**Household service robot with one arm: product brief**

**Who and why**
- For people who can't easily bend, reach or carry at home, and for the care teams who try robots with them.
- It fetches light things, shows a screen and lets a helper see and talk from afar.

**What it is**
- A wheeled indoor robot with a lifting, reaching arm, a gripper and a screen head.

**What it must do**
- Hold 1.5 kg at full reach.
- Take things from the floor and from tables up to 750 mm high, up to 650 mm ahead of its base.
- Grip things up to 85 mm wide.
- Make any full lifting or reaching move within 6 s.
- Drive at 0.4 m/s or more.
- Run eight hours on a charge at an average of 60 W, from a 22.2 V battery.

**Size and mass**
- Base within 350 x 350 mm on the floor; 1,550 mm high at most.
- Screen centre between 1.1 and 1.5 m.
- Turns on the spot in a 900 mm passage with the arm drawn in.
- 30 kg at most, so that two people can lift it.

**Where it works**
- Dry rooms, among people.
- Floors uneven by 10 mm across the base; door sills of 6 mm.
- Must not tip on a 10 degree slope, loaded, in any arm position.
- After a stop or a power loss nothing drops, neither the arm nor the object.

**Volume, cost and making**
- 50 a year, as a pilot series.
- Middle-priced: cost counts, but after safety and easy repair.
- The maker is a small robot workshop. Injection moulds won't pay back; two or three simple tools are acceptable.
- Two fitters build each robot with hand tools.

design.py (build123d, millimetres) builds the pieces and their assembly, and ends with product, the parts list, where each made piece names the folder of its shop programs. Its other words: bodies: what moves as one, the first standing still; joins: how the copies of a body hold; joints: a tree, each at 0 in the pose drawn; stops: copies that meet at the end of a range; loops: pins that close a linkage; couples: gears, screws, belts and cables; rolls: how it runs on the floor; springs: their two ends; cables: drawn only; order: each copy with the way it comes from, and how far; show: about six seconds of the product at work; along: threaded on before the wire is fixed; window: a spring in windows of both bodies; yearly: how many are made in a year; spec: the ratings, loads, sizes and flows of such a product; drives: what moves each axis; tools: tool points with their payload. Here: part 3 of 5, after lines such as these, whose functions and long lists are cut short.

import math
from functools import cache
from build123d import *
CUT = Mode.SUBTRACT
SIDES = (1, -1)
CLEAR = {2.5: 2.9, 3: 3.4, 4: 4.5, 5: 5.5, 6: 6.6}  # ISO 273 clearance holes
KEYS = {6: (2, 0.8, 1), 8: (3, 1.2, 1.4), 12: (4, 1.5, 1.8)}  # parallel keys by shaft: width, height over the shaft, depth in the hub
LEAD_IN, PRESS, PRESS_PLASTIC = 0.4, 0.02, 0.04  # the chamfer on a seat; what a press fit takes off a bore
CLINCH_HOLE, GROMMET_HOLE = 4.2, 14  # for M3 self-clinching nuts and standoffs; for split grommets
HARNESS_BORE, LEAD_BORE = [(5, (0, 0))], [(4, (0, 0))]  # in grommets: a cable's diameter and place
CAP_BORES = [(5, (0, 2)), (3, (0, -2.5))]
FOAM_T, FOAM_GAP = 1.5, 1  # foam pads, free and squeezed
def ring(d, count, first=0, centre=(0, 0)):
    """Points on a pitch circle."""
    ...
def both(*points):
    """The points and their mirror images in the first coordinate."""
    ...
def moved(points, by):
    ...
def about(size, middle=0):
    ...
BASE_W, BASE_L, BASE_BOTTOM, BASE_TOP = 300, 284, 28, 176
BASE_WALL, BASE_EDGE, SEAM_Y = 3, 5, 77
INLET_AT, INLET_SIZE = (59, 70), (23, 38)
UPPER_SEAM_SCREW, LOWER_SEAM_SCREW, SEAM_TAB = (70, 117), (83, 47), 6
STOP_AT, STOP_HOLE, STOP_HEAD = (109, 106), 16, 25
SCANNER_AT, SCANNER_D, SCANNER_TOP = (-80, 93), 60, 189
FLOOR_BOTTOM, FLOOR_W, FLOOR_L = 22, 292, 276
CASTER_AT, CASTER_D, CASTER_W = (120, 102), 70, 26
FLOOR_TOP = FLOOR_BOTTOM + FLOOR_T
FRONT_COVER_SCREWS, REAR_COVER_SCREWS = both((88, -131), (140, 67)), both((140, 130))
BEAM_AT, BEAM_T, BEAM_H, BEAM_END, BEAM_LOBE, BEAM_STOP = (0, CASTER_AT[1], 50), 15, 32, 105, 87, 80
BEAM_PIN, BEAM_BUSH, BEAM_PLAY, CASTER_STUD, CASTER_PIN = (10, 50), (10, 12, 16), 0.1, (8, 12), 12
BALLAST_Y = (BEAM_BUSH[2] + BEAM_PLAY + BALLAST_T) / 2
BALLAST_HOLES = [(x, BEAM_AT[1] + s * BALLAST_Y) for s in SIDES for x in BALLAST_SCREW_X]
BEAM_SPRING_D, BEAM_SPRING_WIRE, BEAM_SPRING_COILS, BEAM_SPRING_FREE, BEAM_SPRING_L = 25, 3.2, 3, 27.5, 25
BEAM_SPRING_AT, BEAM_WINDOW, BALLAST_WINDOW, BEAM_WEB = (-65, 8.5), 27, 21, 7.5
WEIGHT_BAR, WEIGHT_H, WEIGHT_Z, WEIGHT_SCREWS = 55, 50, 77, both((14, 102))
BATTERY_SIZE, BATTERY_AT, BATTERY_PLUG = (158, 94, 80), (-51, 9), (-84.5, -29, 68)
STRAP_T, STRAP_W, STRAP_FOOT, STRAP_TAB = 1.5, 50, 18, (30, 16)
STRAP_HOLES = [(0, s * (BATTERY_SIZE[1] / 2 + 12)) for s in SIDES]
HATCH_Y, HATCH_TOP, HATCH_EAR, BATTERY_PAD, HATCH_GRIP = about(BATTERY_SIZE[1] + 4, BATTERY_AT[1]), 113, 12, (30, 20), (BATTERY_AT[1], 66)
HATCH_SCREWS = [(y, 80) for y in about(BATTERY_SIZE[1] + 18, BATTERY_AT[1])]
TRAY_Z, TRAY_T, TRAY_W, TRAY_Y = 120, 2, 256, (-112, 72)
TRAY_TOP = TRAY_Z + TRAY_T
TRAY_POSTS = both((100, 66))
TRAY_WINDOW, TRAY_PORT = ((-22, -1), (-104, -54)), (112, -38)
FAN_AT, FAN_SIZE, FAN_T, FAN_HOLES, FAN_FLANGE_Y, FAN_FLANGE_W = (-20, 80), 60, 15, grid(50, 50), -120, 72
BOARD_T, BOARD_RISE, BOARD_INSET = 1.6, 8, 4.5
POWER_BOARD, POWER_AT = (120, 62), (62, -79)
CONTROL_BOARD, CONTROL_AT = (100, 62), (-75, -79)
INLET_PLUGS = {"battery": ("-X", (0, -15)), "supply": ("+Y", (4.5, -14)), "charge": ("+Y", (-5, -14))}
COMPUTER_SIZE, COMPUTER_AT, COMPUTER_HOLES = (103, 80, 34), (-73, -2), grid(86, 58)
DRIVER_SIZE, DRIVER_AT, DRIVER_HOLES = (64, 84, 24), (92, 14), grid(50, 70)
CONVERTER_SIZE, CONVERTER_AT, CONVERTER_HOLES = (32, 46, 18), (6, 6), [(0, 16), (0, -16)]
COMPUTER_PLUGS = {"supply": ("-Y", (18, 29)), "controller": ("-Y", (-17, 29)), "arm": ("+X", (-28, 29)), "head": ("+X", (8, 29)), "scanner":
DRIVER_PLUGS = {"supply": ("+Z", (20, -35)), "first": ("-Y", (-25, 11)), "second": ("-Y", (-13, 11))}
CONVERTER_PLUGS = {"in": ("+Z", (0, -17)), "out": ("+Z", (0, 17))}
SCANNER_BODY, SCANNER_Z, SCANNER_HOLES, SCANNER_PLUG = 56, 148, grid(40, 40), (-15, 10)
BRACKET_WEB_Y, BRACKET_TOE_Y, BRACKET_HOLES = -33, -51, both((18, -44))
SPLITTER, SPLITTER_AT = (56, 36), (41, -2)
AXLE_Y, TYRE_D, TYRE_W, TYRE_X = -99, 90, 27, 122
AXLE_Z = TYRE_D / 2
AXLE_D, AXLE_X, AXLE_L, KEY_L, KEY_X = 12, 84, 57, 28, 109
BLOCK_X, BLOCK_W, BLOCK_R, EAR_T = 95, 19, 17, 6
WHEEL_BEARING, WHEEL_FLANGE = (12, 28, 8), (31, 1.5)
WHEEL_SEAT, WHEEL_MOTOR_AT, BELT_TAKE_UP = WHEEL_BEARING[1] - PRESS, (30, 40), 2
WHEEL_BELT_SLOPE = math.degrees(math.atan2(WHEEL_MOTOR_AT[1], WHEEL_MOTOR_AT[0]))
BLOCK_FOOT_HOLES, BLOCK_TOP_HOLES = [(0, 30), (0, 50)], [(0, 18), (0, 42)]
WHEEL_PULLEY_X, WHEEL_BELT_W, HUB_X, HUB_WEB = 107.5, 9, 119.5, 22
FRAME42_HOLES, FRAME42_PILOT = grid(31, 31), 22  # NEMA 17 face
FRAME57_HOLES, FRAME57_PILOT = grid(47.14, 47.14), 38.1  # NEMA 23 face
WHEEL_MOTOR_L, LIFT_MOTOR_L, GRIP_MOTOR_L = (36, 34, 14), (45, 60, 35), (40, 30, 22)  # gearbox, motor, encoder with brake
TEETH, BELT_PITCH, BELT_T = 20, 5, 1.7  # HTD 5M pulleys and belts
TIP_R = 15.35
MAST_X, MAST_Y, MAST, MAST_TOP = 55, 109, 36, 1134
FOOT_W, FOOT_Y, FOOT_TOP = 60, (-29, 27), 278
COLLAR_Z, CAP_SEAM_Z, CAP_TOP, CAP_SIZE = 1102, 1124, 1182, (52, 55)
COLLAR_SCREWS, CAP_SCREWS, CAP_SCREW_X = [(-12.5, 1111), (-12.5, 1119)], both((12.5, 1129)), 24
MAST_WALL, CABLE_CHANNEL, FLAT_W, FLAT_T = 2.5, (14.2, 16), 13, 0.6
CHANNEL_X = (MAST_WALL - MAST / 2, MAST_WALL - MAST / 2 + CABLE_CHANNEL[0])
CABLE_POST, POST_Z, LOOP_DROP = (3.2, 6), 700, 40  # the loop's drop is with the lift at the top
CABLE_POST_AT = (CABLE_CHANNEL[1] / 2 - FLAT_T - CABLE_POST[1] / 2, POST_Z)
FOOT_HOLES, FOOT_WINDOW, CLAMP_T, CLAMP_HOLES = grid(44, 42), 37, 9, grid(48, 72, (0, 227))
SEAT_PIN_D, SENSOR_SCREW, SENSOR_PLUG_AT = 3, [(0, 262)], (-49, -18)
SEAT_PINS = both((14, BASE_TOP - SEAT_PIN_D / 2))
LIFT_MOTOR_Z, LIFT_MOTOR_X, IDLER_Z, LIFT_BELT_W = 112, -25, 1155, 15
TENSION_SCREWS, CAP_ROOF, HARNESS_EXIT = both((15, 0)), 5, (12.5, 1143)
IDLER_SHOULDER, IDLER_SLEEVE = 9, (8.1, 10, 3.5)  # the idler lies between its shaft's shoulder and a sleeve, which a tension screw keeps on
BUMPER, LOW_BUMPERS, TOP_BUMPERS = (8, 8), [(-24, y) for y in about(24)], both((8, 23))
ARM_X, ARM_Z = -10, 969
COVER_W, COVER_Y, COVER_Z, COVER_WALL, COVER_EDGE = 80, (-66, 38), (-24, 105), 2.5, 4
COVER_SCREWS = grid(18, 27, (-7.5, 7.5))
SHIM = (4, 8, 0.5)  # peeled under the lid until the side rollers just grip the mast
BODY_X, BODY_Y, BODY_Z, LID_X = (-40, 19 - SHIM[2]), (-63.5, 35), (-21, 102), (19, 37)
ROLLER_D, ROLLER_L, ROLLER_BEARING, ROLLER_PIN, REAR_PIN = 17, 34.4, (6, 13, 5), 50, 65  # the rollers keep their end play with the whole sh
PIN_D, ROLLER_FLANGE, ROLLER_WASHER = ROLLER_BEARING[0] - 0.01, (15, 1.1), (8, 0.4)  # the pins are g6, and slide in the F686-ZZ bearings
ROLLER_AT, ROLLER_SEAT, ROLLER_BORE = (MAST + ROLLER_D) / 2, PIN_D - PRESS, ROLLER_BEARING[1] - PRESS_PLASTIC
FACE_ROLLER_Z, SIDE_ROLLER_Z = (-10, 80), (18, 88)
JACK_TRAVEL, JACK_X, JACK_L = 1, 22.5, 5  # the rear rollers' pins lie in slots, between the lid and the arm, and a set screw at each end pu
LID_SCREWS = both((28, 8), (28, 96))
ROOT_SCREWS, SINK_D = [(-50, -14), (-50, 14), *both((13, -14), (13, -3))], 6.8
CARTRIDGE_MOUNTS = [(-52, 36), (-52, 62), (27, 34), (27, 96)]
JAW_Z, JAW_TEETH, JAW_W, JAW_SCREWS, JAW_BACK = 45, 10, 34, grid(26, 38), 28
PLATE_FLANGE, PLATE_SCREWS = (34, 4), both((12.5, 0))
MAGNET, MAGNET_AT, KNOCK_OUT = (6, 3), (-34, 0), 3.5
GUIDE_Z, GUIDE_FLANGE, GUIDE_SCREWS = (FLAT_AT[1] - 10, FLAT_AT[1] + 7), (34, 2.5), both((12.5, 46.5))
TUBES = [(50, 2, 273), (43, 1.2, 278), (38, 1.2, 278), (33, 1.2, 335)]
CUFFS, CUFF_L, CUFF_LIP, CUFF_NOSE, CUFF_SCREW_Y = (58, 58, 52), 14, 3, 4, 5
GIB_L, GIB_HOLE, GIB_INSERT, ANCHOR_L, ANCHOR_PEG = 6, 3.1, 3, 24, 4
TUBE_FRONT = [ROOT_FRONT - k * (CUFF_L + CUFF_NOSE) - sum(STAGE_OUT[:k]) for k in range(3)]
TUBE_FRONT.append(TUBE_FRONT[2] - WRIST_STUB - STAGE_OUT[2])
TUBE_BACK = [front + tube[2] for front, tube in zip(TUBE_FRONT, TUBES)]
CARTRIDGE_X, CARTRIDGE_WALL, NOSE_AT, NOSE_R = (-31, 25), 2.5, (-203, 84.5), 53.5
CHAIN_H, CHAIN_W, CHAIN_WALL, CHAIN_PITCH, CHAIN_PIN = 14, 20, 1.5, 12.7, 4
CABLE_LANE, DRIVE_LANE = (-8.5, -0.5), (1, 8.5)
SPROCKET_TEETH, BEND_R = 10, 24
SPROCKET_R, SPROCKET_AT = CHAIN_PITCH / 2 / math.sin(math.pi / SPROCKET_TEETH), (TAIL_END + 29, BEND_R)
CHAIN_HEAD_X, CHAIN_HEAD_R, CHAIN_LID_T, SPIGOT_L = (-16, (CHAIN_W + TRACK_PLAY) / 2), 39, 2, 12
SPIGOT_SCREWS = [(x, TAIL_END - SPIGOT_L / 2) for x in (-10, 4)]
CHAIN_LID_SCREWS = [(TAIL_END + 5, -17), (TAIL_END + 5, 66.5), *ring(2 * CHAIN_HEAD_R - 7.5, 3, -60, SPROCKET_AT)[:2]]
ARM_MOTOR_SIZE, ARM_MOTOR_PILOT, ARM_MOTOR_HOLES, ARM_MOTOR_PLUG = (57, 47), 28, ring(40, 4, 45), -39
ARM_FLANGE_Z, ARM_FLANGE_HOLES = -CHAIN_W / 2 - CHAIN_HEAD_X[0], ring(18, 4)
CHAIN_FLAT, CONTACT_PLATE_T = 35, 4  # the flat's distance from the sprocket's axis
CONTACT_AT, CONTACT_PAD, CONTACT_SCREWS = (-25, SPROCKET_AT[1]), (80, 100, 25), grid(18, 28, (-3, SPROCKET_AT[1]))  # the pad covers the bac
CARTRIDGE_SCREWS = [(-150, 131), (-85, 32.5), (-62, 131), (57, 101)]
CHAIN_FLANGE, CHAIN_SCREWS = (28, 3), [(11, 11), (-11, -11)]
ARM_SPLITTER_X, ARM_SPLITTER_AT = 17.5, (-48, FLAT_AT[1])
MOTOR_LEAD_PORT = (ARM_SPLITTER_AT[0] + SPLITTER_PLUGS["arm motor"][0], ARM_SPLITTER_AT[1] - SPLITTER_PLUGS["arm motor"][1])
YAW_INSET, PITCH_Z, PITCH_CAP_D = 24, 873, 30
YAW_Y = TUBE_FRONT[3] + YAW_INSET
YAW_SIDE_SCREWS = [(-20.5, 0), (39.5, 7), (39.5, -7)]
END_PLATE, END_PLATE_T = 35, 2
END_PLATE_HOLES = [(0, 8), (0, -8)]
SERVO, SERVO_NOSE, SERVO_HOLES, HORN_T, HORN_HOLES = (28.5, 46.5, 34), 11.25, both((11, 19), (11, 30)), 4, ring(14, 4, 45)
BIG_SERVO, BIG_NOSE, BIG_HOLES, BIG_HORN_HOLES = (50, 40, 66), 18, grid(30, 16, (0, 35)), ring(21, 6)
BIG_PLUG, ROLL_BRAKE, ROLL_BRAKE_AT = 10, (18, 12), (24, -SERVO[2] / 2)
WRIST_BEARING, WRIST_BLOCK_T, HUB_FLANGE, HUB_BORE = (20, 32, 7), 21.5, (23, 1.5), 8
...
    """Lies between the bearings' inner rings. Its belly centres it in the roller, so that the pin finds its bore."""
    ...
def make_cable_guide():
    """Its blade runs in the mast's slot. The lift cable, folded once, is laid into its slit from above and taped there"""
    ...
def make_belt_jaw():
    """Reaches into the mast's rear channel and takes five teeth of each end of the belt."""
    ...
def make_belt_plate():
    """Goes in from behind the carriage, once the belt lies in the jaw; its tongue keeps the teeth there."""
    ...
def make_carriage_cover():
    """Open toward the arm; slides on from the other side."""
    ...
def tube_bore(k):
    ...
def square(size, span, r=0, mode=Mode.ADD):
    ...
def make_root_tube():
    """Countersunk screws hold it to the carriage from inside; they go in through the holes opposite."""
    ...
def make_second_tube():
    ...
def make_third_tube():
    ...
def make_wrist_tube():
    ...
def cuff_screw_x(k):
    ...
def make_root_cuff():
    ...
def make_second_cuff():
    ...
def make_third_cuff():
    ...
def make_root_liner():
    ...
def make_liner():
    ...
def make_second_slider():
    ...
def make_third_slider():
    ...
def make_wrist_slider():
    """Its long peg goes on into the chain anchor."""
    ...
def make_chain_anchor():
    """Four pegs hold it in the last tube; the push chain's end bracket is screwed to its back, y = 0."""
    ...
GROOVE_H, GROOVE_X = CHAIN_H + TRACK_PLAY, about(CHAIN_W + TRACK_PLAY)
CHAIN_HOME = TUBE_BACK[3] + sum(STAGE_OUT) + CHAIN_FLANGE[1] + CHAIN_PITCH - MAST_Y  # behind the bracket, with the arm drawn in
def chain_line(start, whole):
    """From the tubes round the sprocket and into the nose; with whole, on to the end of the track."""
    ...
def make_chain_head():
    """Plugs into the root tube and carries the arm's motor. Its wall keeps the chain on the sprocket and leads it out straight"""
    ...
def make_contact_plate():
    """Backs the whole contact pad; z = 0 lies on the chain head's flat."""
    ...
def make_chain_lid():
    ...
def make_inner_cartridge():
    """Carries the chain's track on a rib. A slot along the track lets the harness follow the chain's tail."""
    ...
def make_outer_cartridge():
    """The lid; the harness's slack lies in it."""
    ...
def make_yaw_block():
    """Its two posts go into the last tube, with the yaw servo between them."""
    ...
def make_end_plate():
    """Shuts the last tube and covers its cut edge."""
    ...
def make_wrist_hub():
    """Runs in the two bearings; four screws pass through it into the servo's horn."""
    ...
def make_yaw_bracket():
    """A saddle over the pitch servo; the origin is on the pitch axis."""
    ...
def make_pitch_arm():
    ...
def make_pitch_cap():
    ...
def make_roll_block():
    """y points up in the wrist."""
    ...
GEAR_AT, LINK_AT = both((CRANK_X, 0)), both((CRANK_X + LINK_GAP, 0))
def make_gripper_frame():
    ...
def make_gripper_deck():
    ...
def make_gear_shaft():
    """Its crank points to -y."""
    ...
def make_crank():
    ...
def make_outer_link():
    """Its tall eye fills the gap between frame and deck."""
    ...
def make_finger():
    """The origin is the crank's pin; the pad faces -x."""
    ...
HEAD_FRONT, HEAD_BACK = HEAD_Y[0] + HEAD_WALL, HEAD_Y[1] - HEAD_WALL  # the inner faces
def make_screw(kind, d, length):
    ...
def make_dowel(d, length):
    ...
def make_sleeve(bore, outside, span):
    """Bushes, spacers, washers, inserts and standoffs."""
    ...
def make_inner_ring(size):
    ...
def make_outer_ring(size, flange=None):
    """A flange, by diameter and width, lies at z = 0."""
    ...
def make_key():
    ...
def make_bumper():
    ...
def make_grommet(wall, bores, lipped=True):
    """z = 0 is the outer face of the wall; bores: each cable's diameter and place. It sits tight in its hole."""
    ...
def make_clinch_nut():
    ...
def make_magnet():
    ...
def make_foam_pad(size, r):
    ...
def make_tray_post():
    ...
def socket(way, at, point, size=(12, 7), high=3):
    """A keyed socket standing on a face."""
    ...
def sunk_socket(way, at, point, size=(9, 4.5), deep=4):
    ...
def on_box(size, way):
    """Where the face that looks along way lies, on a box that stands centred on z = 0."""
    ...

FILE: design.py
def make_gearmotor(frame, lengths, pilot, shaft, holes):
    """z = 0 is the gearbox's face. lengths: gearbox, motor, and encoder or brake."""
    gear, motor, end = (-sum(lengths[:k]) for k in (1, 2, 3))
    with BuildPart() as case:
        if frame == 32:
            boss("Z", (gear, 0), frame)
        else:
            block(about(frame), about(frame), (-8 if frame == 57 else gear, 0), 4 if frame == 57 else 6.5)
            boss("Z", (gear, 0), frame - 5)
        boss("Z", (motor, gear), frame - 1)
        boss("Z", (end, motor), frame - 6)
        boss("Z", (0, 2), pilot)
        drill("Z", (-10, 2), shaft + 0.1)
        drill("Z", (-8, 0), CLEAR[4] if frame == 57 else 3, holes)
        socket("+Y", (frame - 6) / 2, (0, (motor + end) / 2))
    return case.part


def make_motor_shaft(d, length):
    """With its key."""
    with BuildPart() as shaft:
        turned([(0, -10), (d / 2, -10), (d / 2, length - 0.5), (d / 2 - 0.5, length), (0, length)])
        block((0, d / 2 + KEYS[d][1]), about(KEYS[d][0]), (7, length - 1))
    return shaft.part


def make_pulley(belt, bore, hub=None, set_screw=0):
    """z = 0 is the middle of the belt; hub: diameter and length, toward -z."""
    inside, outside = about(belt + 1), about(belt + 3)
    with BuildPart() as pulley:
        boss("Z", outside, 35)
        with BuildSketch() as gaps:
            Circle(20)
            Circle(TIP_R, mode=CUT)
            circles(3.2, ring(2 * TIP_R - 1.1, TEETH))
        pad(gaps, "Z", inside, CUT)
        if hub:
            boss("Z", (outside[0] - hub[1], outside[0]), hub[0])
            keyway(bore, about(60))
        drill("Z", about(60), bore)
        if set_screw:
            drill("X", (0, hub[0]), set_screw, [(0, outside[0] - hub[1] / 2)])
    return pulley.part


def make_belt(width, centres):
    """From a pulley at the origin along x. The teeth are left off, and the lift's belt, whose two ends meet in its jaw, is drawn closed"""
    with BuildPart() as belt:
        with BuildSketch() as loop:
            with Locations((centres / 2, 0)):
                SlotCenterToCenter(centres, 2 * (TIP_R + BELT_T))
                SlotCenterToCenter(centres, 2 * TIP_R, mode=CUT)
        pad(loop, "Z", about(width))
    return belt.part


def make_arm_motor():
    """z = 0 is its face; a crossed-roller bearing carries its flange."""
    d, length = ARM_MOTOR_SIZE
    with BuildPart() as case:
        boss("Z", (-length, 0), d)
        chamfer(case.edges().sort_by(Axis.Z)[0], 1.5)
        boss("Z", (0, 2), ARM_MOTOR_PILOT)
        drill("Z", (-6, 2), ARM_MOTOR_PILOT - 1.9)
        drill("Z", (-6, 0), 3, ARM_MOTOR_HOLES)
        socket("+X", d / 2, (0, ARM_MOTOR_PLUG))
        socket("+Y", d / 2, (0, ARM_MOTOR_PLUG))  # for the contact pad
    return case.part


def make_arm_motor_flange():
    with BuildPart() as flange:
        boss("Z", (-6, ARM_FLANGE_Z), ARM_MOTOR_PILOT - 2)
        boss("Z", (ARM_FLANGE_Z, ARM_FLANGE_Z + 2), 10)
        drill("Z", (ARM_FLANGE_Z - 8, ARM_FLANGE_Z), 3, ARM_FLANGE_HOLES)
    return flange.part


def make_sprocket():
    """z = 0 is the chain's middle plane; the teeth stand in its drive lane only."""
    with BuildPart() as sprocket:
        boss("Z", about(CHAIN_W), 2 * BEND_R - CHAIN_H)
        with BuildSketch() as teeth:
            Circle(SPROCKET_R + 3)
            with PolarLocations(SPROCKET_R, SPROCKET_TEETH):
                Circle(CHAIN_PIN / 2 + 0.1, mode=CUT)
                Polygon((-0.7, -CHAIN_PIN / 2), (4, -4), (4, 4), (-0.7, CHAIN_PIN / 2), align=None, mode=CUT)
        pad(teeth, "Z", (DRIVE_LANE[0] + 0.5, DRIVE_LANE[1] - 0.5))
        drill("Z", about(CHAIN_W), 10.05)
        counterbore("Z", (CHAIN_W / 2, 6 - CHAIN_W / 2, -CHAIN_W / 2), 3, ARM_FLANGE_HOLES)
    return sprocket.part


def chain_links(line):
    """A closed lane for the harness, and beside it an open one for the sprocket's teeth."""
    pad(band(line, CHAIN_H), "X", about(CHAIN_W))
    pad(band(line, CHAIN_H - 2 * CHAIN_WALL), "X", CABLE_LANE, CUT)
    pad(band(line, CHAIN_H), "X", DRIVE_LANE, CUT)


def make_push_chain():
    """Its links bend one way only. Like a belt's teeth, the pins that lie on the sprocket are left off"""
    line = chain_line(CHAIN_HOME, False)
    steps = [(k + 0.5) * CHAIN_PITCH / line.length for k in range(int(line.length / CHAIN_PITCH))]
    links = [Location(line @ step, (0, 0, math.degrees(math.atan2((line % step).Y, (line % step).X)))) * Pos(0, BEND_R - SPROCKET_R) for step in steps]
    with BuildPart() as chain:
        chain_links(line)
        boss("X", DRIVE_LANE, CHAIN_PIN, [link.position for link in links if (link.position - Vector(SPROCKET_AT)).length > BEND_R + CHAIN_PIN / 2])
        with BuildSketch() as gaps:
            with Locations(*links):
                Polygon((0, -CHAIN_PIN), (-1, -CHAIN_H), (1, -CHAIN_H), align=None)
        pad(gaps, "X", about(CHAIN_W), CUT)
    return chain.part


def make_chain_bracket():
    """The chain's first link, with its pin and a flange; y = 0 lies on the anchor."""
    end = CHAIN_FLANGE[1] + CHAIN_PITCH
    with BuildPart() as bracket:
        chain_links(Wire([Edge.make_line((0, 0), (end / 2, 0)), Edge.make_line((end / 2, 0), (end, 0))]))
        boss("X", DRIVE_LANE, CHAIN_PIN, [(end - CHAIN_PITCH / 2, BEND_R - SPROCKET_R)])
        square(CHAIN_FLANGE[0], (0, CHAIN_FLANGE[1]), 2)
        block(CABLE_LANE, (0, CHAIN_FLANGE[1]), about(CHAIN_H - 2 * CHAIN_WALL), mode=CUT)
        drill("Y", (0, CHAIN_FLANGE[1]), 3.2, CHAIN_SCREWS)
    return bracket.part


def make_contact_pad():
    """z = 0 is its taped back."""
    wide, length, thick = CONTACT_PAD
    with BuildPart() as cushion:
        block(about(wide), about(length), (0, thick))
        fillet(cushion.edges().filter_by(Axis.Y).group_by(Axis.Z)[-1], 8)
    return cushion.part


def make_servo(size, nose, face_holes, back_holes, sockets):
    """z = 0 is the face under the horn; the tail points to +y."""
    with BuildPart() as case:
        block(about(size[0]), (-nose, size[1] - nose), (-size[2], 0), 2.5)
        drill("Z", (-size[2], 0) if face_holes == back_holes else (-8, 0), 8.1)
        for holes, span in ((face_holes, (-5, 0)), (back_holes, (-size[2], 5 - size[2]))):
            if holes:
                drill("Z", span, 2.5, holes)
        for way, point in sockets:
            sunk_socket(way, {"+Y": size[1] - nose, "-Y": -nose, "+X": size[0] / 2, "-X": -size[0] / 2}[way], point, (12, 4.5))
    return case.part


def make_wrist_servo():
    return make_servo(SERVO, SERVO_NOSE, SERVO_HOLES, [], [("+Y", (0, -SERVO[2] / 2))])


def make_roll_servo():
    """Its brake stands out of the side of its tail"""
    with BuildPart() as case:
        add(make_wrist_servo())
        boss("X", (-SERVO[0] / 2 - ROLL_BRAKE[1], 1 - SERVO[0] / 2), ROLL_BRAKE[0], [ROLL_BRAKE_AT])
    return case.part


def make_tilt_servo():
    """Its brake stands out of its tail, beside the socket"""
    tail = NECK_SERVO[1] - NECK_NOSE
    with BuildPart() as case:
        add(make_servo(NECK_SERVO, NECK_NOSE, TILT_CASE_HOLES, TILT_CASE_HOLES, [("+Y", (0, -NECK_SERVO[2] / 2))]))
        boss("Y", (tail - 1, tail + TILT_BRAKE[1]), TILT_BRAKE[0], [TILT_BRAKE_AT])
    return case.part


def make_horn(d, thick, holes, idler=0, thread=2.5):
    """With idler, the servo's depth, a second horn lies behind the servo."""
    with BuildPart() as horn:
        boss("Z", (-idler - 1 if idler else -8, 1), 8)
        for span in [(0.3, thick), (-idler - thick, -idler - 0.3)][:2 if idler else 1]:
            boss("Z", span, d)
            drill("Z", span, thread, holes)
    return horn.part


def make_unit(size, holes, sockets, fins=0):
    """A boxed unit with M3 holes in its underside."""
    with BuildPart() as unit:
        block(about(size[0]), about(size[1]), (0, size[2]), 2)
        if fins:
            with BuildSketch() as gaps:
                with GridLocations((size[0] - 8) / fins, 0, fins, 1):
                    Rectangle(3, size[1] - 26)
            pad(gaps, "Z", (size[2] - 6, size[2]), CUT)
        if holes:
            drill("Z", (0, 6), 3, holes)
        for way, point in sockets.values():
            socket(way, on_box(size, way), point, (10, 7))
    return unit.part


def make_battery():
    with BuildPart() as battery:
        block(about(BATTERY_SIZE[0]), about(BATTERY_SIZE[1]), (0, BATTERY_SIZE[2]))
        fillet(battery.edges(), 3)
        x, y, z = BATTERY_PLUG
        block(about(12, x + 0.5), (y, y + 16), about(18, z), 1, "Y")
        sunk_socket("-Y", y, (x, z), (8, 16))
    return battery.part

def make_fan():
    with BuildPart() as fan:
        block(about(FAN_SIZE), about(FAN_SIZE), (0, FAN_T), 4)
        drill("Z", (0, FAN_T), FAN_SIZE - 3)
        boss("Z", (0, FAN_T - 1), 26)
        with PolarLocations(20, 3):
            Box(18, 3, 2, align=(Align.CENTER, Align.CENTER, Align.MIN))
        with Locations((0, 0, FAN_T / 2 + 1)), PolarLocations(19.5, 7):
            Box(15, 12, 1, rotation=(40, 0, 0))
        drill("Z", (0, FAN_T), CLEAR[3], FAN_HOLES)
    return fan.part


def make_scanner():
    top = SCANNER_TOP - SCANNER_Z
    with BuildPart() as scanner:
        boss("Z", (22, top), SCANNER_D)
        fillet(scanner.edges().sort_by(Axis.Z)[-1], 2.5)
        block(about(SCANNER_BODY), about(SCANNER_BODY), (0, 22), 5)
        drill("Z", (0, 5), 2.5, SCANNER_HOLES)
        socket("+X", SCANNER_BODY / 2, SCANNER_PLUG)
    return scanner.part


def make_caster_wheel():
    """An omni wheel: two rows of barrel rollers let it slide sideways. They are drawn fast to the hub"""
    r, barrel_r, count = CASTER_D / 2, 6, 5
    with BuildPart() as barrel:
        with BuildSketch():
            Circle(r)
            oblong((r - barrel_r, CASTER_D), about(23), mode=Mode.INTERSECT)
        revolve(axis=Axis((r - barrel_r, 0, 0), (0, 1, 0)))
    with BuildPart() as wheel:
        boss("Z", about(CASTER_W), CASTER_D - 10)
        for s in SIDES:
            with Locations((0, 0, s * CASTER_W / 4)), PolarLocations(0, count, s * 90):
                add(barrel.part)
        drill("Z", about(CASTER_W), CASTER_PIN + 0.06)
        drill("Z", (CASTER_W / 2 - 3, CASTER_W / 2), CASTER_PIN + 5)
    return wheel.part


def make_caster_axle():
    """z = 0 is the wheel's middle; the stud points to -z."""
    (d, length), r, end, shoulder = CASTER_STUD, CASTER_PIN / 2, CASTER_W / 2, BEAM_END - CASTER_AT[0]
    with BuildPart() as axle:
        turned([(0, shoulder - length), (d / 2 - 0.8, shoulder - length), (d / 2, shoulder - length + 0.8), (d / 2, shoulder), (r + 1.5, shoulder), (r + 1.5, -end - 0.1),
                (r, -end - 0.1), (r, end - 2.9), (r + 2, end - 2.9), (r + 2, end), (0, end)])
        with BuildSketch() as key:
            RegularPolygon(2.5, 6, major_radius=False)
        pad(key, "Z", (end - 4, end), CUT)
    return axle.part


def make_stop_switch():
    """z = 0 is the panel's face."""
    with BuildPart() as switch:
        turned([(0, -32), (7.5, -32), (7.5, -12), (STOP_HOLE / 2, -12), (STOP_HOLE / 2, 0), (11, 0), (11, 8), (5, 8), (5, 3), (0, 3)])
    return switch.part


def make_stop_button():
    with BuildPart() as button:
        boss("Z", (11, 30), STOP_HEAD)
        fillet(button.edges().sort_by(Axis.Z)[-1], 4)
        boss("Z", (3, 11), 10)
    return button.part


def make_stop_nut():
    with BuildPart() as nut:
        with BuildSketch() as outline:
            RegularPolygon(10, 6, major_radius=False)
            Circle(STOP_HOLE / 2, mode=CUT)
        pad(outline, "Z", (-4, 0))
    return nut.part


def make_power_inlet():
    """Snaps into the panel, whose face is z = 0: the main switch above, and below it the charging socket, whose sleeves lie sunk in their shroud."""
    w, h = INLET_SIZE[0] - 3, INLET_SIZE[1] - 3
    with BuildPart() as inlet:
        block(about(INLET_SIZE[0]), about(INLET_SIZE[1]), (0, 2), 1.5)
        block(about(w), about(h), (-22, 0))
        with BuildSketch() as barbs:
            for s in SIDES:
                Polygon((s * w / 2, -BASE_WALL), (s * (w / 2 + 0.6), -BASE_WALL), (s * w / 2, -BASE_WALL - 6), align=None)
        pad(barbs, "Y", about(10))
        block(about(16), about(11, 7), (-4, 2), mode=CUT)
        block(about(16), about(9, -9), (-6, 2), 2, mode=CUT)  # female XT60
        block(about(13.6), about(6.6, -9), (-6, 1), 1.5)
        drill("Z", (-8, 1), 3.6, both((3.6, -9)))
        for way, point in INLET_PLUGS.values():
            sunk_socket(way, {"-X": -w / 2, "+Y": h / 2}[way], point, (8, 8))
    return inlet.part


def make_rocker():
    with BuildPart() as rocker:
        with BuildSketch() as side:
            Polygon((-8, -4), (8, -4), (8, 5), (0, 3), (-8, 2.5), align=None)
        pad(side, "Y", about(11, 7))
    return rocker.part


def make_home_sensor():
    """z = 0 is its mounting face; it looks along y."""
    with BuildPart() as sensor:
        block(about(8), (-10, 15), (0, 8), 1)
        drill("Z", (0, 8), CLEAR[2.5])
    return sensor.part


def make_cup():
    """The lip is at z = CUP_H; the stud points to -z."""
    r = CUP_D / 2
    with BuildPart() as cup:
        turned([(0, -5), (1.5, -5), (1.5, 0), (8, 0), (9, 2.5), (r, CUP_H - 2), (r, CUP_H), (r - 1.5, CUP_H), (7, 5.5), (0, 5)])
    return cup.part


def make_wrist_camera():
    w, deep, high = CAMERA_SIZE
    with BuildPart() as camera:
        block(about(w), about(deep), (0, high), 3, "Y")
        drill("Y", (-deep / 2, 1 - deep / 2), 8, both((9, high / 2)))
        drill("Z", (0, 5), 3, CAMERA_HOLES)
        sunk_socket("+X", w / 2, CAMERA_PLUG, (4, 9))  # USB-C
    return camera.part


def make_depth_camera():
    """y = 0 is the back of the head's face."""
    with BuildPart() as camera:
        with BuildSketch() as outline:
            SlotOverall(*DEPTH_CAMERA[:2])
        pad(outline, "Y", (0, DEPTH_CAMERA[2]))
        with BuildSketch() as nose:
            SlotOverall(EYE_WINDOW[0] - 0.6, EYE_WINDOW[1] - 0.6)
        pad(nose, "Y", (-HEAD_WALL - 0.5, 0))
        with BuildSketch() as glass:
            SlotOverall(EYE_WINDOW[0] - 4, EYE_WINDOW[1] - 4)
        pad(glass, "Y", (-HEAD_WALL - 0.5, 0.7 - HEAD_WALL), CUT)
        drill("Y", (-HEAD_WALL, -0.8), 7, [(x, 0) for x in (-27, -13, 12, 27)])
        drill("Y", (DEPTH_CAMERA[2] - 5, DEPTH_CAMERA[2]), 3, DEPTH_CAMERA_HOLES)
        sunk_socket("+Y", DEPTH_CAMERA[2], (0, 0))
    return camera.part


def make_display():
    with BuildPart() as display:
        block(about(DISPLAY[0]), (0, DISPLAY[2]), about(DISPLAY[1]), 1, "Y")
        block(about(110), (DISPLAY[2], DISPLAY[2] + 8), about(70), 2, "Y")
        for point in DISPLAY_PLUGS.values():
            socket("+Y", DISPLAY[2] + 8, point)
    return display.part


def make_speaker():
    with BuildPart() as speaker:
        turned([(0, 2.5), (5, 2.5), (13, 0), (GRILLE_D / 2, 0), (GRILLE_D / 2, 2.5), (9, 6), (9, 11), (0, 11)])
    return speaker.part


def make_microphone():
    with BuildPart() as microphone:
        boss("Z", (0, 5), 10)
        drill("Z", (0, 0.5), 6)
    return microphone.part


# ---------------------------------------------------------------- Places
def on(frame, way, at, points, piece):
    """Copies of a piece whose z points along way."""
    return [frame * facing(way, at, point) * piece for point in points]


def on_both(frame, axis, at, points, piece):
    """The same on two opposite faces."""
    return on(frame, "+" + axis, at, points, piece) + on(frame, "-" + axis, -at, points, piece)


def over_key(d, length, z):
    """The place of a set screw whose tip bears on the key of a shaft."""
    return facing("+X", d / 2 + KEYS[d][1] + length, (0, z))


def cap(d, length):
    return make_screw("ISO4762", d, length)


def button(d, length):
    return make_screw("ISO7380", d, length)


def sunk(d, length):
    return make_screw("ISO10642", d, length)


GROUND = Location()
ON_MAST, CARRIAGE, ON_TRAY = Pos(MAST_X, MAST_Y), Pos(MAST_X, MAST_Y, ARM_Z), Pos(0, 0, TRAY_Z)
AXLES = [facing(way, 0, (AXLE_Y, AXLE_Z)) for way in ("+X", "-X")]  # z is the distance from the base's middle
WHEEL_MOTORS = [facing(way, 0, (AXLE_Y + WHEEL_MOTOR_AT[0], AXLE_Z + WHEEL_MOTOR_AT[1])) for way in ("+X", "-X")]
WHEEL_BELT_X, EAR_X = WHEEL_PULLEY_X + (WHEEL_BELT_W + 3) / 2, BLOCK_X - EAR_T / 2
BLOCKS = [Pos(s * BLOCK_X, AXLE_Y, AXLE_Z) for s in SIDES]
LIFT_AXIS, IDLER_AXIS = (facing("+X", MAST_X, (MAST_Y, z)) for z in (LIFT_MOTOR_Z, IDLER_Z))
ROLLERS = [CARRIAGE * facing("+X", 0, (s * ROLLER_AT, z)) for z in FACE_ROLLER_Z for s in SIDES]
ROLLERS += [CARRIAGE * facing("+Y", 0, (s * ROLLER_AT, z)) for z in SIDE_ROLLER_Z for s in SIDES]
ROLLER_ENDS = [roller * turn * Pos(0, 0, -ROLLER_L / 2 - ROLLER_FLANGE[1]) for roller in ROLLERS for turn in (Rot(0, 0, 0), Rot(180, 0, 0))]
REAR_ROLLERS, PRESSED_ROLLERS = (1, 3), (2, 4, 5, 6, 7, 8)  # by number
CARTRIDGE = Pos(ARM_X, MAST_Y, ARM_Z)
ARM_MOTOR, SPROCKET = (CARTRIDGE * facing("+X", x, SPROCKET_AT) * Rot(0, 0, 180) for x in (CHAIN_HEAD_X[0], 0))
CONTACT = CARTRIDGE * facing("+Y", SPROCKET_AT[0] + CHAIN_FLAT, CONTACT_AT)
FRONTS, BACKS = ([Pos(ARM_X, y, ARM_Z) for y in ends] for ends in (TUBE_FRONT, TUBE_BACK))
TUBE_SIDES = [Rot(0, turn, 0) for turn in (0, 90, 180, 270)]
LINERS = [[FRONTS[k] * side * Pos(0, 0, tube_bore(k) / 2) for side in TUBE_SIDES] for k in range(3)]
SLIDERS = [[BACKS[k] * side * Pos(0, 0, -TUBES[k][0] / 2) for side in TUBE_SIDES] for k in range(1, 4)]
YAW, WRIST, GRIPPER = Pos(ARM_X, YAW_Y, ARM_Z + YAW_FACE_Z), Pos(ARM_X, YAW_Y, PITCH_Z), Pos(ARM_X, GRIP_Y, PITCH_Z)
ROLL = WRIST * Pos(0, ROLL_FACE_Y) * Rot(-90, 0, 0) * Rot(0, 0, 180)
WRIST_SERVOS = [frame * Rot(0, 180, 0) for frame in (YAW, ROLL)]
PITCH_SERVO = WRIST * facing("+X", BIG_SERVO[0] / 2)
SWING = (LINK_L * math.sin(math.radians(GRIP_ANGLE)), -LINK_L * math.cos(math.radians(GRIP_ANGLE)))
CRANKS = [GRIPPER * Pos(s * CRANK_X, 0) * Rot(0, 0, s * GRIP_ANGLE) for s in SIDES]
FINGERS = [GRIPPER * Pos(s * (CRANK_X + SWING[0]), SWING[1], LINK_Z) * Rot(0, 90 - 90 * s, 0) for s in SIDES]
MESH = math.degrees(math.atan2(PINION_AT[1], PINION_AT[0] - CRANK_X))
PINION = GRIPPER * Pos(*PINION_AT) * Rot(0, 0, MESH + 180 + 180 / PINION_TEETH + (MESH - GRIP_ANGLE) * GEAR_TEETH / PINION_TEETH - 160)
NECK = Pos(MAST_X, MAST_Y, TILT_Z) * Rot(0, 0, PAN)
HEAD = NECK * Rot(-TILT, 0, 0)
PAN_SERVO = Pos(MAST_X, MAST_Y, CAP_TOP + NECK_SERVO[2])
TILT_SERVO = NECK * Pos(NECK_SERVO[2] / 2, 0) * Rot(0, 90, 0)
WHEEL_MOTOR_CASES = [place * Pos(0, 0, EAR_X) * Rot(0, 0, turn) for place, turn in zip(WHEEL_MOTORS, (180, 0))]  # sockets down
LIFT_MOTOR, GRIP_MOTOR = LIFT_AXIS * Pos(0, 0, LIFT_MOTOR_X) * Rot(0, 0, 90), GRIPPER * facing("-Z", DECK_Z[1], PINION_AT) * Rot(0, 0, 180)
BATTERY, COMPUTER, CONVERTER = Pos(*BATTERY_AT, FLOOR_TOP), Pos(*COMPUTER_AT, TRAY_TOP), Pos(*CONVERTER_AT, TRAY_TOP)
DRIVERS = [Pos(*DRIVER_AT, FLOOR_TOP), Pos(*DRIVER_AT, TRAY_TOP) * Rot(0, 0, 180)]
POWER, CONTROL = (ON_TRAY * Pos(*at, BOARD_RISE) for at in (POWER_AT, CONTROL_AT))
GRIP_CARD, DISPLAY_PLACE = GRIPPER * facing("-Y", DECK_BACK + BOARD_T, (0, GRIP_BOARD_Z)), HEAD * Pos(0, HEAD_FRONT, SCREEN_Z)
INLET, STOP = facing("-Y", -BASE_L / 2, INLET_AT), Pos(*STOP_AT, BASE_TOP)
BEAM = Pos(*BEAM_AT) * facing("-Y")
CASTERS = [facing(way, s * CASTER_AT[0], (CASTER_AT[1], CASTER_D / 2)) for way, s in zip(("+X", "-X"), SIDES)]
SCANNER, BEAM_SPRING = Pos(*SCANNER_AT, SCANNER_Z), BEAM * facing("+Y", BEAM_SPRING_AT[1] - BEAM_SPRING_L / 2, (BEAM_SPRING_AT[0], 0))
SPLITTERS = [ON_TRAY * Pos(*SPLITTER_AT, BOARD_RISE) * Rot(0, 0, 90), CARTRIDGE * facing("-X", ARM_SPLITTER_X, ARM_SPLITTER_AT)]

if __name__ == "__main__":
    insert, standoff = make_sleeve(3, 4, (-4, 0)), make_sleeve(3, CLINCH_HOLE, (0, BOARD_RISE))
    caster_wheel, caster_axle, clinch_nut, battery_pad = make_caster_wheel(), make_caster_axle(), make_clinch_nut(), make_foam_pad(BATTERY_PAD, 2)
    root_liner, tube_liner, sliders = make_root_liner(), make_liner(), (make_second_slider(), make_third_slider(), make_wrist_slider())
    set_screw, sunk_screw, tapping_screw = make_screw("ISO4026", 3, 4), sunk(3, 10), make_screw("TAPPING", 2.9, 13)
    drive_block, axle, key, wheel_hub, tyre, wheel_cap, ballast = make_drive_block(), make_axle(), make_key(), make_wheel_hub(), make_tyre(), make_wheel_cap(), make_ballast()
    wheel_motor, wheel_motor_shaft = make_gearmotor(42, WHEEL_MOTOR_L, FRAME42_PILOT, 8, FRAME42_HOLES), make_motor_shaft(8, 27)
    axle_pulley, motor_pulley = make_pulley(WHEEL_BELT_W, AXLE_D, (16, 1.5)), make_pulley(WHEEL_BELT_W, 8, (18, 6), 3)
    wheel_belt = make_belt(WHEEL_BELT_W, math.hypot(*WHEEL_MOTOR_AT))
    wheel_bearings = [axle_axis * Pos(0, 0, BLOCK_X) * turn * Pos(0, 0, -BLOCK_W / 2 - 1.5) for axle_axis in AXLES for turn in (Rot(0, 0, 0), Rot(180, 0, 0))]
    driver = make_unit(DRIVER_SIZE, DRIVER_HOLES, DRIVER_PLUGS, 7)
    splitter, roller_spacer, roller_washer = make_splitter(), make_roller_spacer(), make_sleeve(ROLLER_BEARING[0] + 0.05, ROLLER_WASHER[0], (-ROLLER_WASHER[1], 0))
    roller, wrist_hub, pitch_arm, pitch_cap = make_roller(), make_wrist_hub(), make_pitch_arm(), make_pitch_cap()
    wrist_bearings = [servo * Pos(0, 0, HORN_T + HUB_FLANGE[1] + k * WRIST_BEARING[2]) for servo in WRIST_SERVOS for k in range(2)]
    neck_socket = -NECK_SERVO[2] / 2
    gear_shaft, crank, outer_link, finger, cup, speaker = make_gear_shaft(), make_crank(), make_outer_link(), make_finger(), make_cup(), make_speaker()
    assembly = Compound(children=[
        Pos(0, 0, FLOOR_BOTTOM) * make_floor_plate(),  # Floor plate-1
        make_front_cover(),  # Front cover-1
        make_rear_cover(),  # Rear cover-1
        *on(GROUND, "-Z", FLOOR_TOP, FRONT_COVER_SCREWS + REAR_COVER_SCREWS, insert),  # Cover insert
        *on(GROUND, "-Z", FLOOR_BOTTOM, FRONT_COVER_SCREWS, button(3, 12)),  # Base cover screw
        *on(GROUND, "-Z", FLOOR_BOTTOM, REAR_COVER_SCREWS, cap(3, 12)),  # Rear cover screw
        *on_both(GROUND, "X", BASE_W / 2 - BASE_WALL, [LOWER_SEAM_SCREW, UPPER_SEAM_SCREW], insert),  # Seam insert
        *on_both(GROUND, "X", BASE_W / 2 - 1, [LOWER_SEAM_SCREW, UPPER_SEAM_SCREW], button(3, 6)),  # Seam screw
        INLET * make_power_inlet(),  # Power inlet-1
        INLET * make_rocker(),  # Main switch rocker-1
        STOP * make_stop_switch(),  # Stop switch-1
        STOP * make_stop_button(),  # Stop button-1
        STOP * Pos(0, 0, -BASE_WALL) * make_stop_nut(),  # Stop switch nut-1
        *[BEAM * Pos(0, 0, s * BALLAST_Y) * ballast for s in SIDES],  # Ballast
        *on(GROUND, "-Z", FLOOR_BOTTOM, BALLAST_HOLES, button(5, 16)),  # Ballast screw
        BEAM * Pos(0, 0, -BEAM_PIN[1] / 2) * make_dowel(*BEAM_PIN),  # Beam pin-1
        BEAM * make_caster_beam(),  # Caster beam-1
        BEAM * make_sleeve(BEAM_BUSH[0] + 0.04, BEAM_BUSH[1] + PRESS, about(BEAM_BUSH[2])),  # Beam bush-1
        BEAM_SPRING * make_beam_spring(),  # Beam spring-1
        *[place * caster_axle for place in CASTERS],  # Caster axle
        *[place * caster_wheel for place in CASTERS],  # Caster wheel
        BATTERY * make_battery(),  # Battery-1
        BATTERY * make_battery_strap(),  # Battery strap-1
        *on(BATTERY, "+Z", STRAP_T, STRAP_HOLES, button(4, 8)),  # Strap screw
        make_battery_hatch(),  # Battery hatch-1
        *on(GROUND, "-X", BASE_WALL - BASE_W / 2, HATCH_SCREWS, insert),  # Hatch insert
        *on(GROUND, "-X", 1 - BASE_W / 2, HATCH_SCREWS, button(3, 6)),  # Hatch screw
        *[place * battery_pad for place in (BATTERY * facing("-Z", BATTERY_SIZE[2] + FOAM_GAP), facing("+X", BATTERY_AT[0] - BATTERY_SIZE[0] / 2 - FOAM_GAP, HATCH_GRIP))],  # Battery pad
        *[place * driver for place in DRIVERS],  # Motor driver
        *on(GROUND, "-Z", FLOOR_BOTTOM, moved(DRIVER_HOLES, DRIVER_AT), button(3, 12)),  # Driver screw
        *on(GROUND, "+Z", FLOOR_TOP, TRAY_POSTS, make_tray_post()),  # Tray post
        *on(GROUND, "-Z", FLOOR_BOTTOM, TRAY_POSTS, button(4, 16)),  # Post foot screw
        ON_TRAY * make_tray(),  # Tray-1
        Pos(*TRAY_PORT, TRAY_TOP) * make_grommet(TRAY_T, HARNESS_BORE),  # Tray grommet-1
        *on(GROUND, "+Y", FAN_FLANGE_Y + TRAY_T, moved(FAN_HOLES, FAN_AT), clinch_nut),  # Fan nut
        *on(GROUND, "-Z", TRAY_Z, moved(BRACKET_HOLES, SCANNER_AT), clinch_nut),  # Bracket nut
        *on(GROUND, "+Z", TRAY_TOP, TRAY_POSTS, button(4, 8)),  # Post top screw
        *on(GROUND, "+Z", TRAY_TOP, block_holes(BLOCK_TOP_HOLES), button(3, 8)),  # Tray screw
        *on(GROUND, "+Z", TRAY_Z, TRAY_STANDOFFS, standoff),  # Standoff
        POWER * make_power_board(),  # Power board-1
        CONTROL * make_controller_board(),  # Controller board-1
        *[place * splitter for place in SPLITTERS],  # Splitter
        *on(ON_TRAY, "+Z", BOARD_RISE + BOARD_T, TRAY_STANDOFFS, button(3, 6)),  # Board screw
        COMPUTER * make_unit(COMPUTER_SIZE, COMPUTER_HOLES, COMPUTER_PLUGS, 12),  # Computer-1
        CONVERTER * make_unit(CONVERTER_SIZE, CONVERTER_HOLES, CONVERTER_PLUGS, 4),  # Converter-1
        *on(GROUND, "-Z", TRAY_Z, moved(COMPUTER_HOLES, COMPUTER_AT) + moved(DRIVER_HOLES, DRIVER_AT) + moved(CONVERTER_HOLES, CONVERTER_AT), button(3, 6)),  # Unit screw
        facing("-Y", FAN_FLANGE_Y, FAN_AT) * make_fan(),  # Fan-1
        *on(GROUND, "-Y", FAN_FLANGE_Y - FAN_T, moved(FAN_HOLES, FAN_AT), button(3, 20)),  # Fan screw
        Pos(*SCANNER_AT, TRAY_TOP) * make_scanner_bracket(),  # Scanner bracket-1
        *on(GROUND, "+Z", TRAY_TOP + TRAY_T, moved(BRACKET_HOLES, SCANNER_AT), button(3, 6)),  # Bracket screw
        SCANNER * make_scanner(),  # Laser scanner-1
        *on(SCANNER, "-Z", -TRAY_T, SCANNER_HOLES, button(2.5, 6)),  # Scanner screw

        *[place * drive_block for place in BLOCKS],  # Drive block
        *on(GROUND, "-Z", FLOOR_BOTTOM, block_holes(BLOCK_FOOT_HOLES), button(5, 16)),  # Drive block screw
        *[place * make_outer_ring(WHEEL_BEARING, WHEEL_FLANGE) for place in wheel_bearings],  # Wheel bearing
        *[place * make_inner_ring(WHEEL_BEARING) for place in wheel_bearings],  # Wheel bearing ring
        *[place * Pos(0, 0, BLOCK_X) * make_sleeve(12.1, 16, about(6)) for place in AXLES],  # Bearing spacer
        *[place * Pos(0, 0, AXLE_X) * axle for place in AXLES],  # Axle
        *[place * Pos(0, 0, KEY_X) * key for place in AXLES],  # Key
        *[place * Pos(0, 0, WHEEL_BELT_X) * axle_pulley for place in AXLES],  # Axle pulley
        *[place * Pos(0, 0, HUB_X) * wheel_hub for place in AXLES],  # Wheel hub
        *[place * Pos(0, 0, TYRE_X + TYRE_W / 2) * tyre for place in AXLES],  # Tyre
        *[place * Pos(0, 0, HUB_X + HUB_WEB) * make_sleeve(5.3, 15, (0, 1.2)) for place in AXLES],  # Wheel washer
        *[place * Pos(0, 0, HUB_X + HUB_WEB + 1.2) * button(5, 12) for place in AXLES],  # Wheel screw
        *[place * Pos(0, 0, TYRE_X + TYRE_W - 0.5) * wheel_cap for place in AXLES],  # Wheel cap
        *[place * wheel_motor for place in WHEEL_MOTOR_CASES],  # Wheel motor
        *[place * Pos(0, 0, EAR_X) * wheel_motor_shaft for place in WHEEL_MOTORS],  # Wheel motor shaft
        *[screw for place in WHEEL_MOTORS for screw in on(place, "+Z", EAR_X + EAR_T, FRAME42_HOLES, cap(3, 12))],  # Wheel motor screw
        *[place * Pos(0, 0, WHEEL_BELT_X) * motor_pulley for place in WHEEL_MOTORS],  # Motor pulley
        *[place * over_key(8, 4, WHEEL_PULLEY_X - 3) * set_screw for place in WHEEL_MOTORS],  # Pulley set screw
        *[facing("+X", s * WHEEL_BELT_X, (AXLE_Y, AXLE_Z)) * Rot(0, 0, WHEEL_BELT_SLOPE) * wheel_belt for s in SIDES],  # Wheel belt

        ON_MAST * Pos(0, 0, FLOOR_TOP) * make_foot(),  # Foot-1
        *on(ON_MAST, "-Z", FLOOR_BOTTOM, FOOT_HOLES, button(6, 20)),  # Foot screw
        *on(ON_MAST, "+Y", FOOT_Y[0] + 1, SEAT_PINS, make_dowel(SEAT_PIN_D, 16)),  # Seat pin
        ON_MAST * Pos((FOOT_W + WEIGHT_BAR) / 2, 0, WEIGHT_Z) * make_counterweight(),  # Counterweight-1
        *on(ON_MAST, "+X", FOOT_W / 2 + WEIGHT_BAR, WEIGHT_SCREWS, cap(6, 65)),  # Counterweight screw
        ON_MAST * Pos(0, 0, BASE_TOP) * make_mast(),  # Mast-1
        ON_MAST * facing("-X", CHANNEL_X[1], CABLE_POST_AT) * make_sleeve(*CABLE_POST, (0, CABLE_CHANNEL[0] - 0.2)),  # Cable post-1
        ON_MAST * facing("-X", -MAST / 2, CABLE_POST_AT) * sunk(3, 20),  # Cable post screw-1
        ON_MAST * Pos(0, MAST / 2, BASE_TOP) * make_foot_clamp(),  # Foot clamp-1
        *on(ON_MAST, "+Y", MAST / 2 + 3.5, CLAMP_HOLES, cap(5, 16)),  # Clamp screw
        ON_MAST * facing("-X", -FOOT_W / 2, SENSOR_SCREW[0]) * Rot(0, 0, 180) * make_home_sensor(),  # Home sensor-1
        *on(ON_MAST, "-X", -FOOT_W / 2 - 8, SENSOR_SCREW, button(2.5, 12)),  # Sensor screw
        *on(ON_MAST, "-Z", FOOT_TOP, LOW_BUMPERS, make_bumper()) + on(ON_MAST, "+Z", COLLAR_Z, TOP_BUMPERS, make_bumper()),  # Bumper
        LIFT_MOTOR * make_gearmotor(57, LIFT_MOTOR_L, FRAME57_PILOT, 12, FRAME57_HOLES),  # Lift motor-1
        LIFT_AXIS * Pos(0, 0, LIFT_MOTOR_X) * make_motor_shaft(12, 35),  # Lift motor shaft-1
        *on(LIFT_AXIS, "-Z", LIFT_MOTOR_X - 8, FRAME57_HOLES, cap(4, 14)),  # Lift motor screw
        LIFT_AXIS * make_pulley(LIFT_BELT_W, 12, (24, 7), 4),  # Lift pulley-1
        LIFT_AXIS * over_key(12, 5, -12.5) * make_screw("ISO4026", 4, 5),  # Lift set screw-1
        LIFT_AXIS * Rot(0, 0, 90) * make_belt(LIFT_BELT_W, IDLER_Z - LIFT_MOTOR_Z),  # Lift belt-1
        ON_MAST * Pos(0, 0, COLLAR_Z) * make_stop_collar(),  # Stop collar-1
        *on_both(ON_MAST, "X", CAP_SCREW_X, COLLAR_SCREWS, button(3, 12)),  # Collar screw
        ON_MAST * Pos(0, 0, CAP_SEAM_Z) * make_idler_housing(),  # Idler housing-1
        *on_both(ON_MAST, "X", CAP_SCREW_X, CAP_SCREWS, button(3, 12)),  # Housing screw
        ON_MAST * facing("+Y", CAP_SIZE[1] / 2, HARNESS_EXIT) * Rot(0, 0, 180) * make_grommet(4, CAP_BORES, False),  # Cap grommet-1
        IDLER_AXIS * make_idler_shaft(),  # Idler shaft-1
        IDLER_AXIS * make_pulley(LIFT_BELT_W, 16 - PRESS / 2),  # Idler pulley-1

        *[IDLER_AXIS * Pos(0, 0, z) * make_outer_ring((8, 16, 5)) for z in (4, -9)],  # Idler bearing
        *[IDLER_AXIS * Pos(0, 0, z) * make_inner_ring((8, 16, 5)) for z in (4, -9)],  # Idler bearing ring
        IDLER_AXIS * Pos(0, 0, -IDLER_SHOULDER) * make_sleeve(*IDLER_SLEEVE[:2], (-IDLER_SLEEVE[2], 0)),  # Idler sleeve-1
        *on(ON_MAST, "+Z", CAP_TOP - 4.5, TENSION_SCREWS, cap(4, 30)),  # Tension screw

        CARRIAGE * make_carriage_body(),  # Carriage body-1
        CARRIAGE * Pos(*MAGNET_AT, BODY_Z[0]) * make_magnet(),  # Home magnet-1
        CARRIAGE * make_carriage_lid(),  # Carriage lid-1
        *on(CARRIAGE, "+X", LID_X[1] - 5, LID_SCREWS, cap(4, 20)),  # Lid screw
        *on(CARRIAGE, "+X", BODY_X[1], LID_SCREWS, make_sleeve(SHIM[0] + 0.1, SHIM[1], (0, SHIM[2]))),  # Lid shim
        *on(CARRIAGE, "+Y", ROLLER_AT + ROLLER_BEARING[0] / 2 + JACK_L, both(*[(JACK_X, z) for z in FACE_ROLLER_Z]), make_screw("ISO4026", 3, JACK_L)),  # Roller set screw
        *[place * roller for place in ROLLERS],  # Roller
        *[place * make_outer_ring(ROLLER_BEARING, ROLLER_FLANGE) for place in ROLLER_ENDS],  # Roller bearing
        *[place * make_inner_ring(ROLLER_BEARING) for place in ROLLER_ENDS],  # Roller bearing ring
        *[place * roller_spacer for place in ROLLERS],  # Roller spacer
        *[place * roller_washer for place in ROLLER_ENDS],  # Roller washer
        *[ROLLERS[k - 1] * Pos(0, 0, -ROLLER_PIN / 2) * make_dowel(PIN_D, ROLLER_PIN) for k in PRESSED_ROLLERS],  # Roller pin
        *[ROLLERS[k - 1] * Pos(0, 0, BODY_X[0]) * make_dowel(PIN_D, REAR_PIN) for k in REAR_ROLLERS],  # Rear roller pin
        CARRIAGE * Pos(0, 0, JAW_Z) * make_belt_jaw(),  # Belt jaw-1
        CARRIAGE * Pos(0, 0, JAW_Z) * make_belt_plate(),  # Belt plate-1
        *on(CARRIAGE, "+Y", JAW_BACK + 3.5, moved(JAW_SCREWS, (0, JAW_Z)), cap(3, 12)),  # Jaw screw
        *on(CARRIAGE, "+Y", BODY_Y[1], moved(PLATE_SCREWS, (0, JAW_Z)), sunk(3, 12)),  # Belt plate screw
        CARRIAGE * make_carriage_cover(),  # Carriage cover-1
        *on(CARRIAGE, "-Y", COVER_Y[0], COVER_SCREWS, button(3, 8)),  # Carriage cover screw
        CARTRIDGE * make_chain_head(),  # Chain head-1
        *on_both(CARTRIDGE, "Z", TUBES[0][0] / 2, SPIGOT_SCREWS, sunk(3, 8)),  # Chain head screw
        CARTRIDGE * facing("+X", CHAIN_HEAD_X[1]) * make_chain_lid(),  # Chain lid-1
        *on(CARTRIDGE, "+X", CHAIN_HEAD_X[1] + CHAIN_LID_T, CHAIN_LID_SCREWS, button(3, 8)),  # Chain lid screw
        ARM_MOTOR * make_arm_motor(),  # Arm motor-1
        ARM_MOTOR * make_arm_motor_flange(),  # Arm motor flange-1
        *on(SPROCKET, "+Z", GROOVE_X[0], ARM_MOTOR_HOLES, sunk_screw),  # Arm motor screw
        SPROCKET * make_sprocket(),  # Sprocket-1
        *on(SPROCKET, "+Z", 6 - CHAIN_W / 2, ARM_FLANGE_HOLES, cap(3, 12)),  # Sprocket screw
        CARTRIDGE * make_inner_cartridge(),  # Inner cartridge-1
        *on(CARTRIDGE, "-X", CARTRIDGE_X[1] - CARTRIDGE_WALL, CARTRIDGE_MOUNTS, button(3, 6)),  # Cartridge mount screw
        CARRIAGE * make_cable_guide(),  # Cable guide-1
        *on(CARRIAGE, "-X", BODY_X[0] - CARTRIDGE_WALL - GUIDE_FLANGE[1], GUIDE_SCREWS, button(3, 10)),  # Cable guide screw
        *on(SPLITTERS[1], "+Z", BOARD_T, board_holes(SPLITTER), make_screw("TAPPING", 2.9, 6.5)),  # Splitter screw
        CARTRIDGE * make_push_chain(),  # Push chain-1
        CARTRIDGE * make_outer_cartridge(),  # Outer cartridge-1
        CARTRIDGE * facing("-X", CARTRIDGE_X[0], MOTOR_LEAD_PORT) * make_grommet(CARTRIDGE_WALL, LEAD_BORE),  # Cartridge grommet-1
        *on(CARTRIDGE, "-X", -4, CARTRIDGE_SCREWS, tapping_screw),  # Cartridge screw
        CONTACT * make_contact_plate(),  # Contact plate-1
        *on(CARTRIDGE, "+Y", SPROCKET_AT[0] + CHAIN_FLAT + CONTACT_PLATE_T, CONTACT_SCREWS, sunk(3, 8)),  # Contact plate screw
        CONTACT * Pos(0, 0, CONTACT_PLATE_T) * make_contact_pad(),  # Contact pad-1

        FRONTS[0] * make_root_tube(),  # Root tube-1
        *on(CARRIAGE, "-X", BODY_X[0] - TUBES[0][1], ROOT_SCREWS, sunk_screw),  # Root screw
        FRONTS[0] * make_root_cuff(),  # Root cuff-1
        FRONTS[1] * make_second_tube(),  # Second tube-1
        FRONTS[1] * make_second_cuff(),  # Second cuff-1
        FRONTS[2] * make_third_tube(),  # Third tube-1
        FRONTS[2] * make_third_cuff(),  # Third cuff-1
        FRONTS[3] * make_wrist_tube(),  # Wrist tube-1
        *[place * root_liner for place in LINERS[0]],  # Root liner
        *[place * tube_liner for place in LINERS[1] + LINERS[2]],  # Liner
        *[place * sliders[0] for place in SLIDERS[0]],  # Second slider
        *[place * sliders[1] for place in SLIDERS[1]],  # Third slider
        *[place * sliders[2] for place in SLIDERS[2]],  # Wrist slider
        BACKS[3] * make_chain_anchor(),  # Chain anchor-1
        BACKS[3] * make_chain_bracket(),  # Chain bracket-1
        *on(BACKS[3], "+Y", CHAIN_FLANGE[1], CHAIN_SCREWS, tapping_screw),  # Chain bracket screw
        *[nut for k in range(3) for nut in on_both(FRONTS[k], "X", cuff_screw_x(k), [(CUFF_SCREW_Y, 0)], make_sleeve(3, 4, (-GIB_INSERT, 0)))],  # Cuff insert
        *[screw for k in range(3) for screw in on_both(FRONTS[k], "X", cuff_screw_x(k), [(CUFF_SCREW_Y, 0)], make_screw("ISO4026", 3, GIB_L))],  # Cuff screw

        YAW * make_yaw_block(),  # Yaw block-1
        *on_both(YAW, "X", TUBES[3][0] / 2, moved(YAW_SIDE_SCREWS, (0, -YAW_FACE_Z)), button(2.5, 6)),  # Yaw block screw
        FRONTS[3] * facing("-Y") * make_end_plate(),  # End plate-1
        *on(FRONTS[3], "-Y", -END_PLATE_T, END_PLATE_HOLES, button(2.5, 6)),  # End plate screw
        WRIST_SERVOS[0] * make_wrist_servo(),  # Wrist servo-1
        WRIST_SERVOS[0] * make_horn(20, HORN_T, HORN_HOLES),  # Wrist horn-1
        WRIST_SERVOS[1] * make_roll_servo(),  # Roll servo-1
        WRIST_SERVOS[1] * make_horn(20, HORN_T, HORN_HOLES),  # Roll horn-1
        *[screw for place in WRIST_SERVOS for screw in on(place, "+Z", SERVO_SCREW_SEAT, SERVO_HOLES, cap(2.5, 12))],  # Servo screw
        *[place * Pos(0, 0, HORN_T) * wrist_hub for place in WRIST_SERVOS],  # Wrist hub
        *[place * make_outer_ring(WRIST_BEARING) for place in wrist_bearings],  # Wrist bearing
        *[place * make_inner_ring(WRIST_BEARING) for place in wrist_bearings],  # Wrist bearing ring
        *[screw for place in WRIST_SERVOS for screw in on(place, "+Z", HUB_SCREW_SEAT, HORN_HOLES, cap(2.5, 25))],  # Hub screw
        WRIST * make_yaw_bracket(),  # Yaw bracket-1
        PITCH_SERVO * make_servo((BIG_SERVO[1], BIG_SERVO[2], BIG_SERVO[0]), BIG_NOSE, BIG_HOLES, BIG_HOLES, [("+X", (BIG_PLUG, -BIG_SERVO[0] / 2))]),  # Pitch servo-1
        PITCH_SERVO * make_horn(28, HORN_T, BIG_HORN_HOLES, BIG_SERVO[0], 3),  # Pitch horn-1
        *on_both(WRIST, "X", BIG_SERVO[0] / 2 + 3.05, BIG_HOLES, button(2.5, 6)),  # Pitch servo screw
        *[WRIST * facing("+X", s * (PITCH_ARM_X + PITCH_ARM_T / 2)) * pitch_arm for s in SIDES],  # Pitch arm
        *on_both(WRIST, "X", PITCH_ARM_X + PITCH_ARM_T, MIDDLE, pitch_cap),  # Pitch cap
        *on_both(WRIST, "X", PITCH_ARM_X + PITCH_ARM_T + PITCH_CAP_T, BIG_HORN_HOLES, sunk(3, 8)),  # Pitch horn screw
        ROLL * make_roll_block(),  # Roll block-1
        *on_both(WRIST, "X", PITCH_ARM_X + PITCH_ARM_T, PITCH_ARM_HOLES, button(3, 8)),  # Pitch arm screw

        GRIPPER * make_gripper_frame(),  # Gripper frame-1
        GRIPPER * make_gripper_deck(),  # Gripper deck-1
        *on(GRIPPER, "+Z", DECK_Z[1], DECK_SCREWS, cap(3, 12)),  # Deck screw
        *[bush for z in (SHELF_Z[1] - BUSH[2], DECK_Z[0]) for bush in on(GRIPPER, "+Z", z, GEAR_AT, make_sleeve(BUSH[0], BUSH[1] + PRESS_PLASTIC, (0, BUSH[2])))],  # Bush
        *on(GRIPPER, "+Z", SHELF_Z[0], LINK_AT, make_dowel(PIVOT_D, DECK_Z[1] - SHELF_Z[0])),  # Link pin
        *[place * gear_shaft for place in CRANKS],  # Gear shaft
        *[place * Pos(0, 0, LINK_Z) * crank for place in CRANKS],  # Crank
        *[place * facing("+X", -7, (0, LINK_Z)) * make_dowel(CROSS_PIN_D, 14) for place in CRANKS],  # Cross pin
        *[GRIPPER * Pos(x, y, LINK_Z) * Rot(0, 0, math.copysign(GRIP_ANGLE, x)) * outer_link for x, y in LINK_AT],  # Outer link
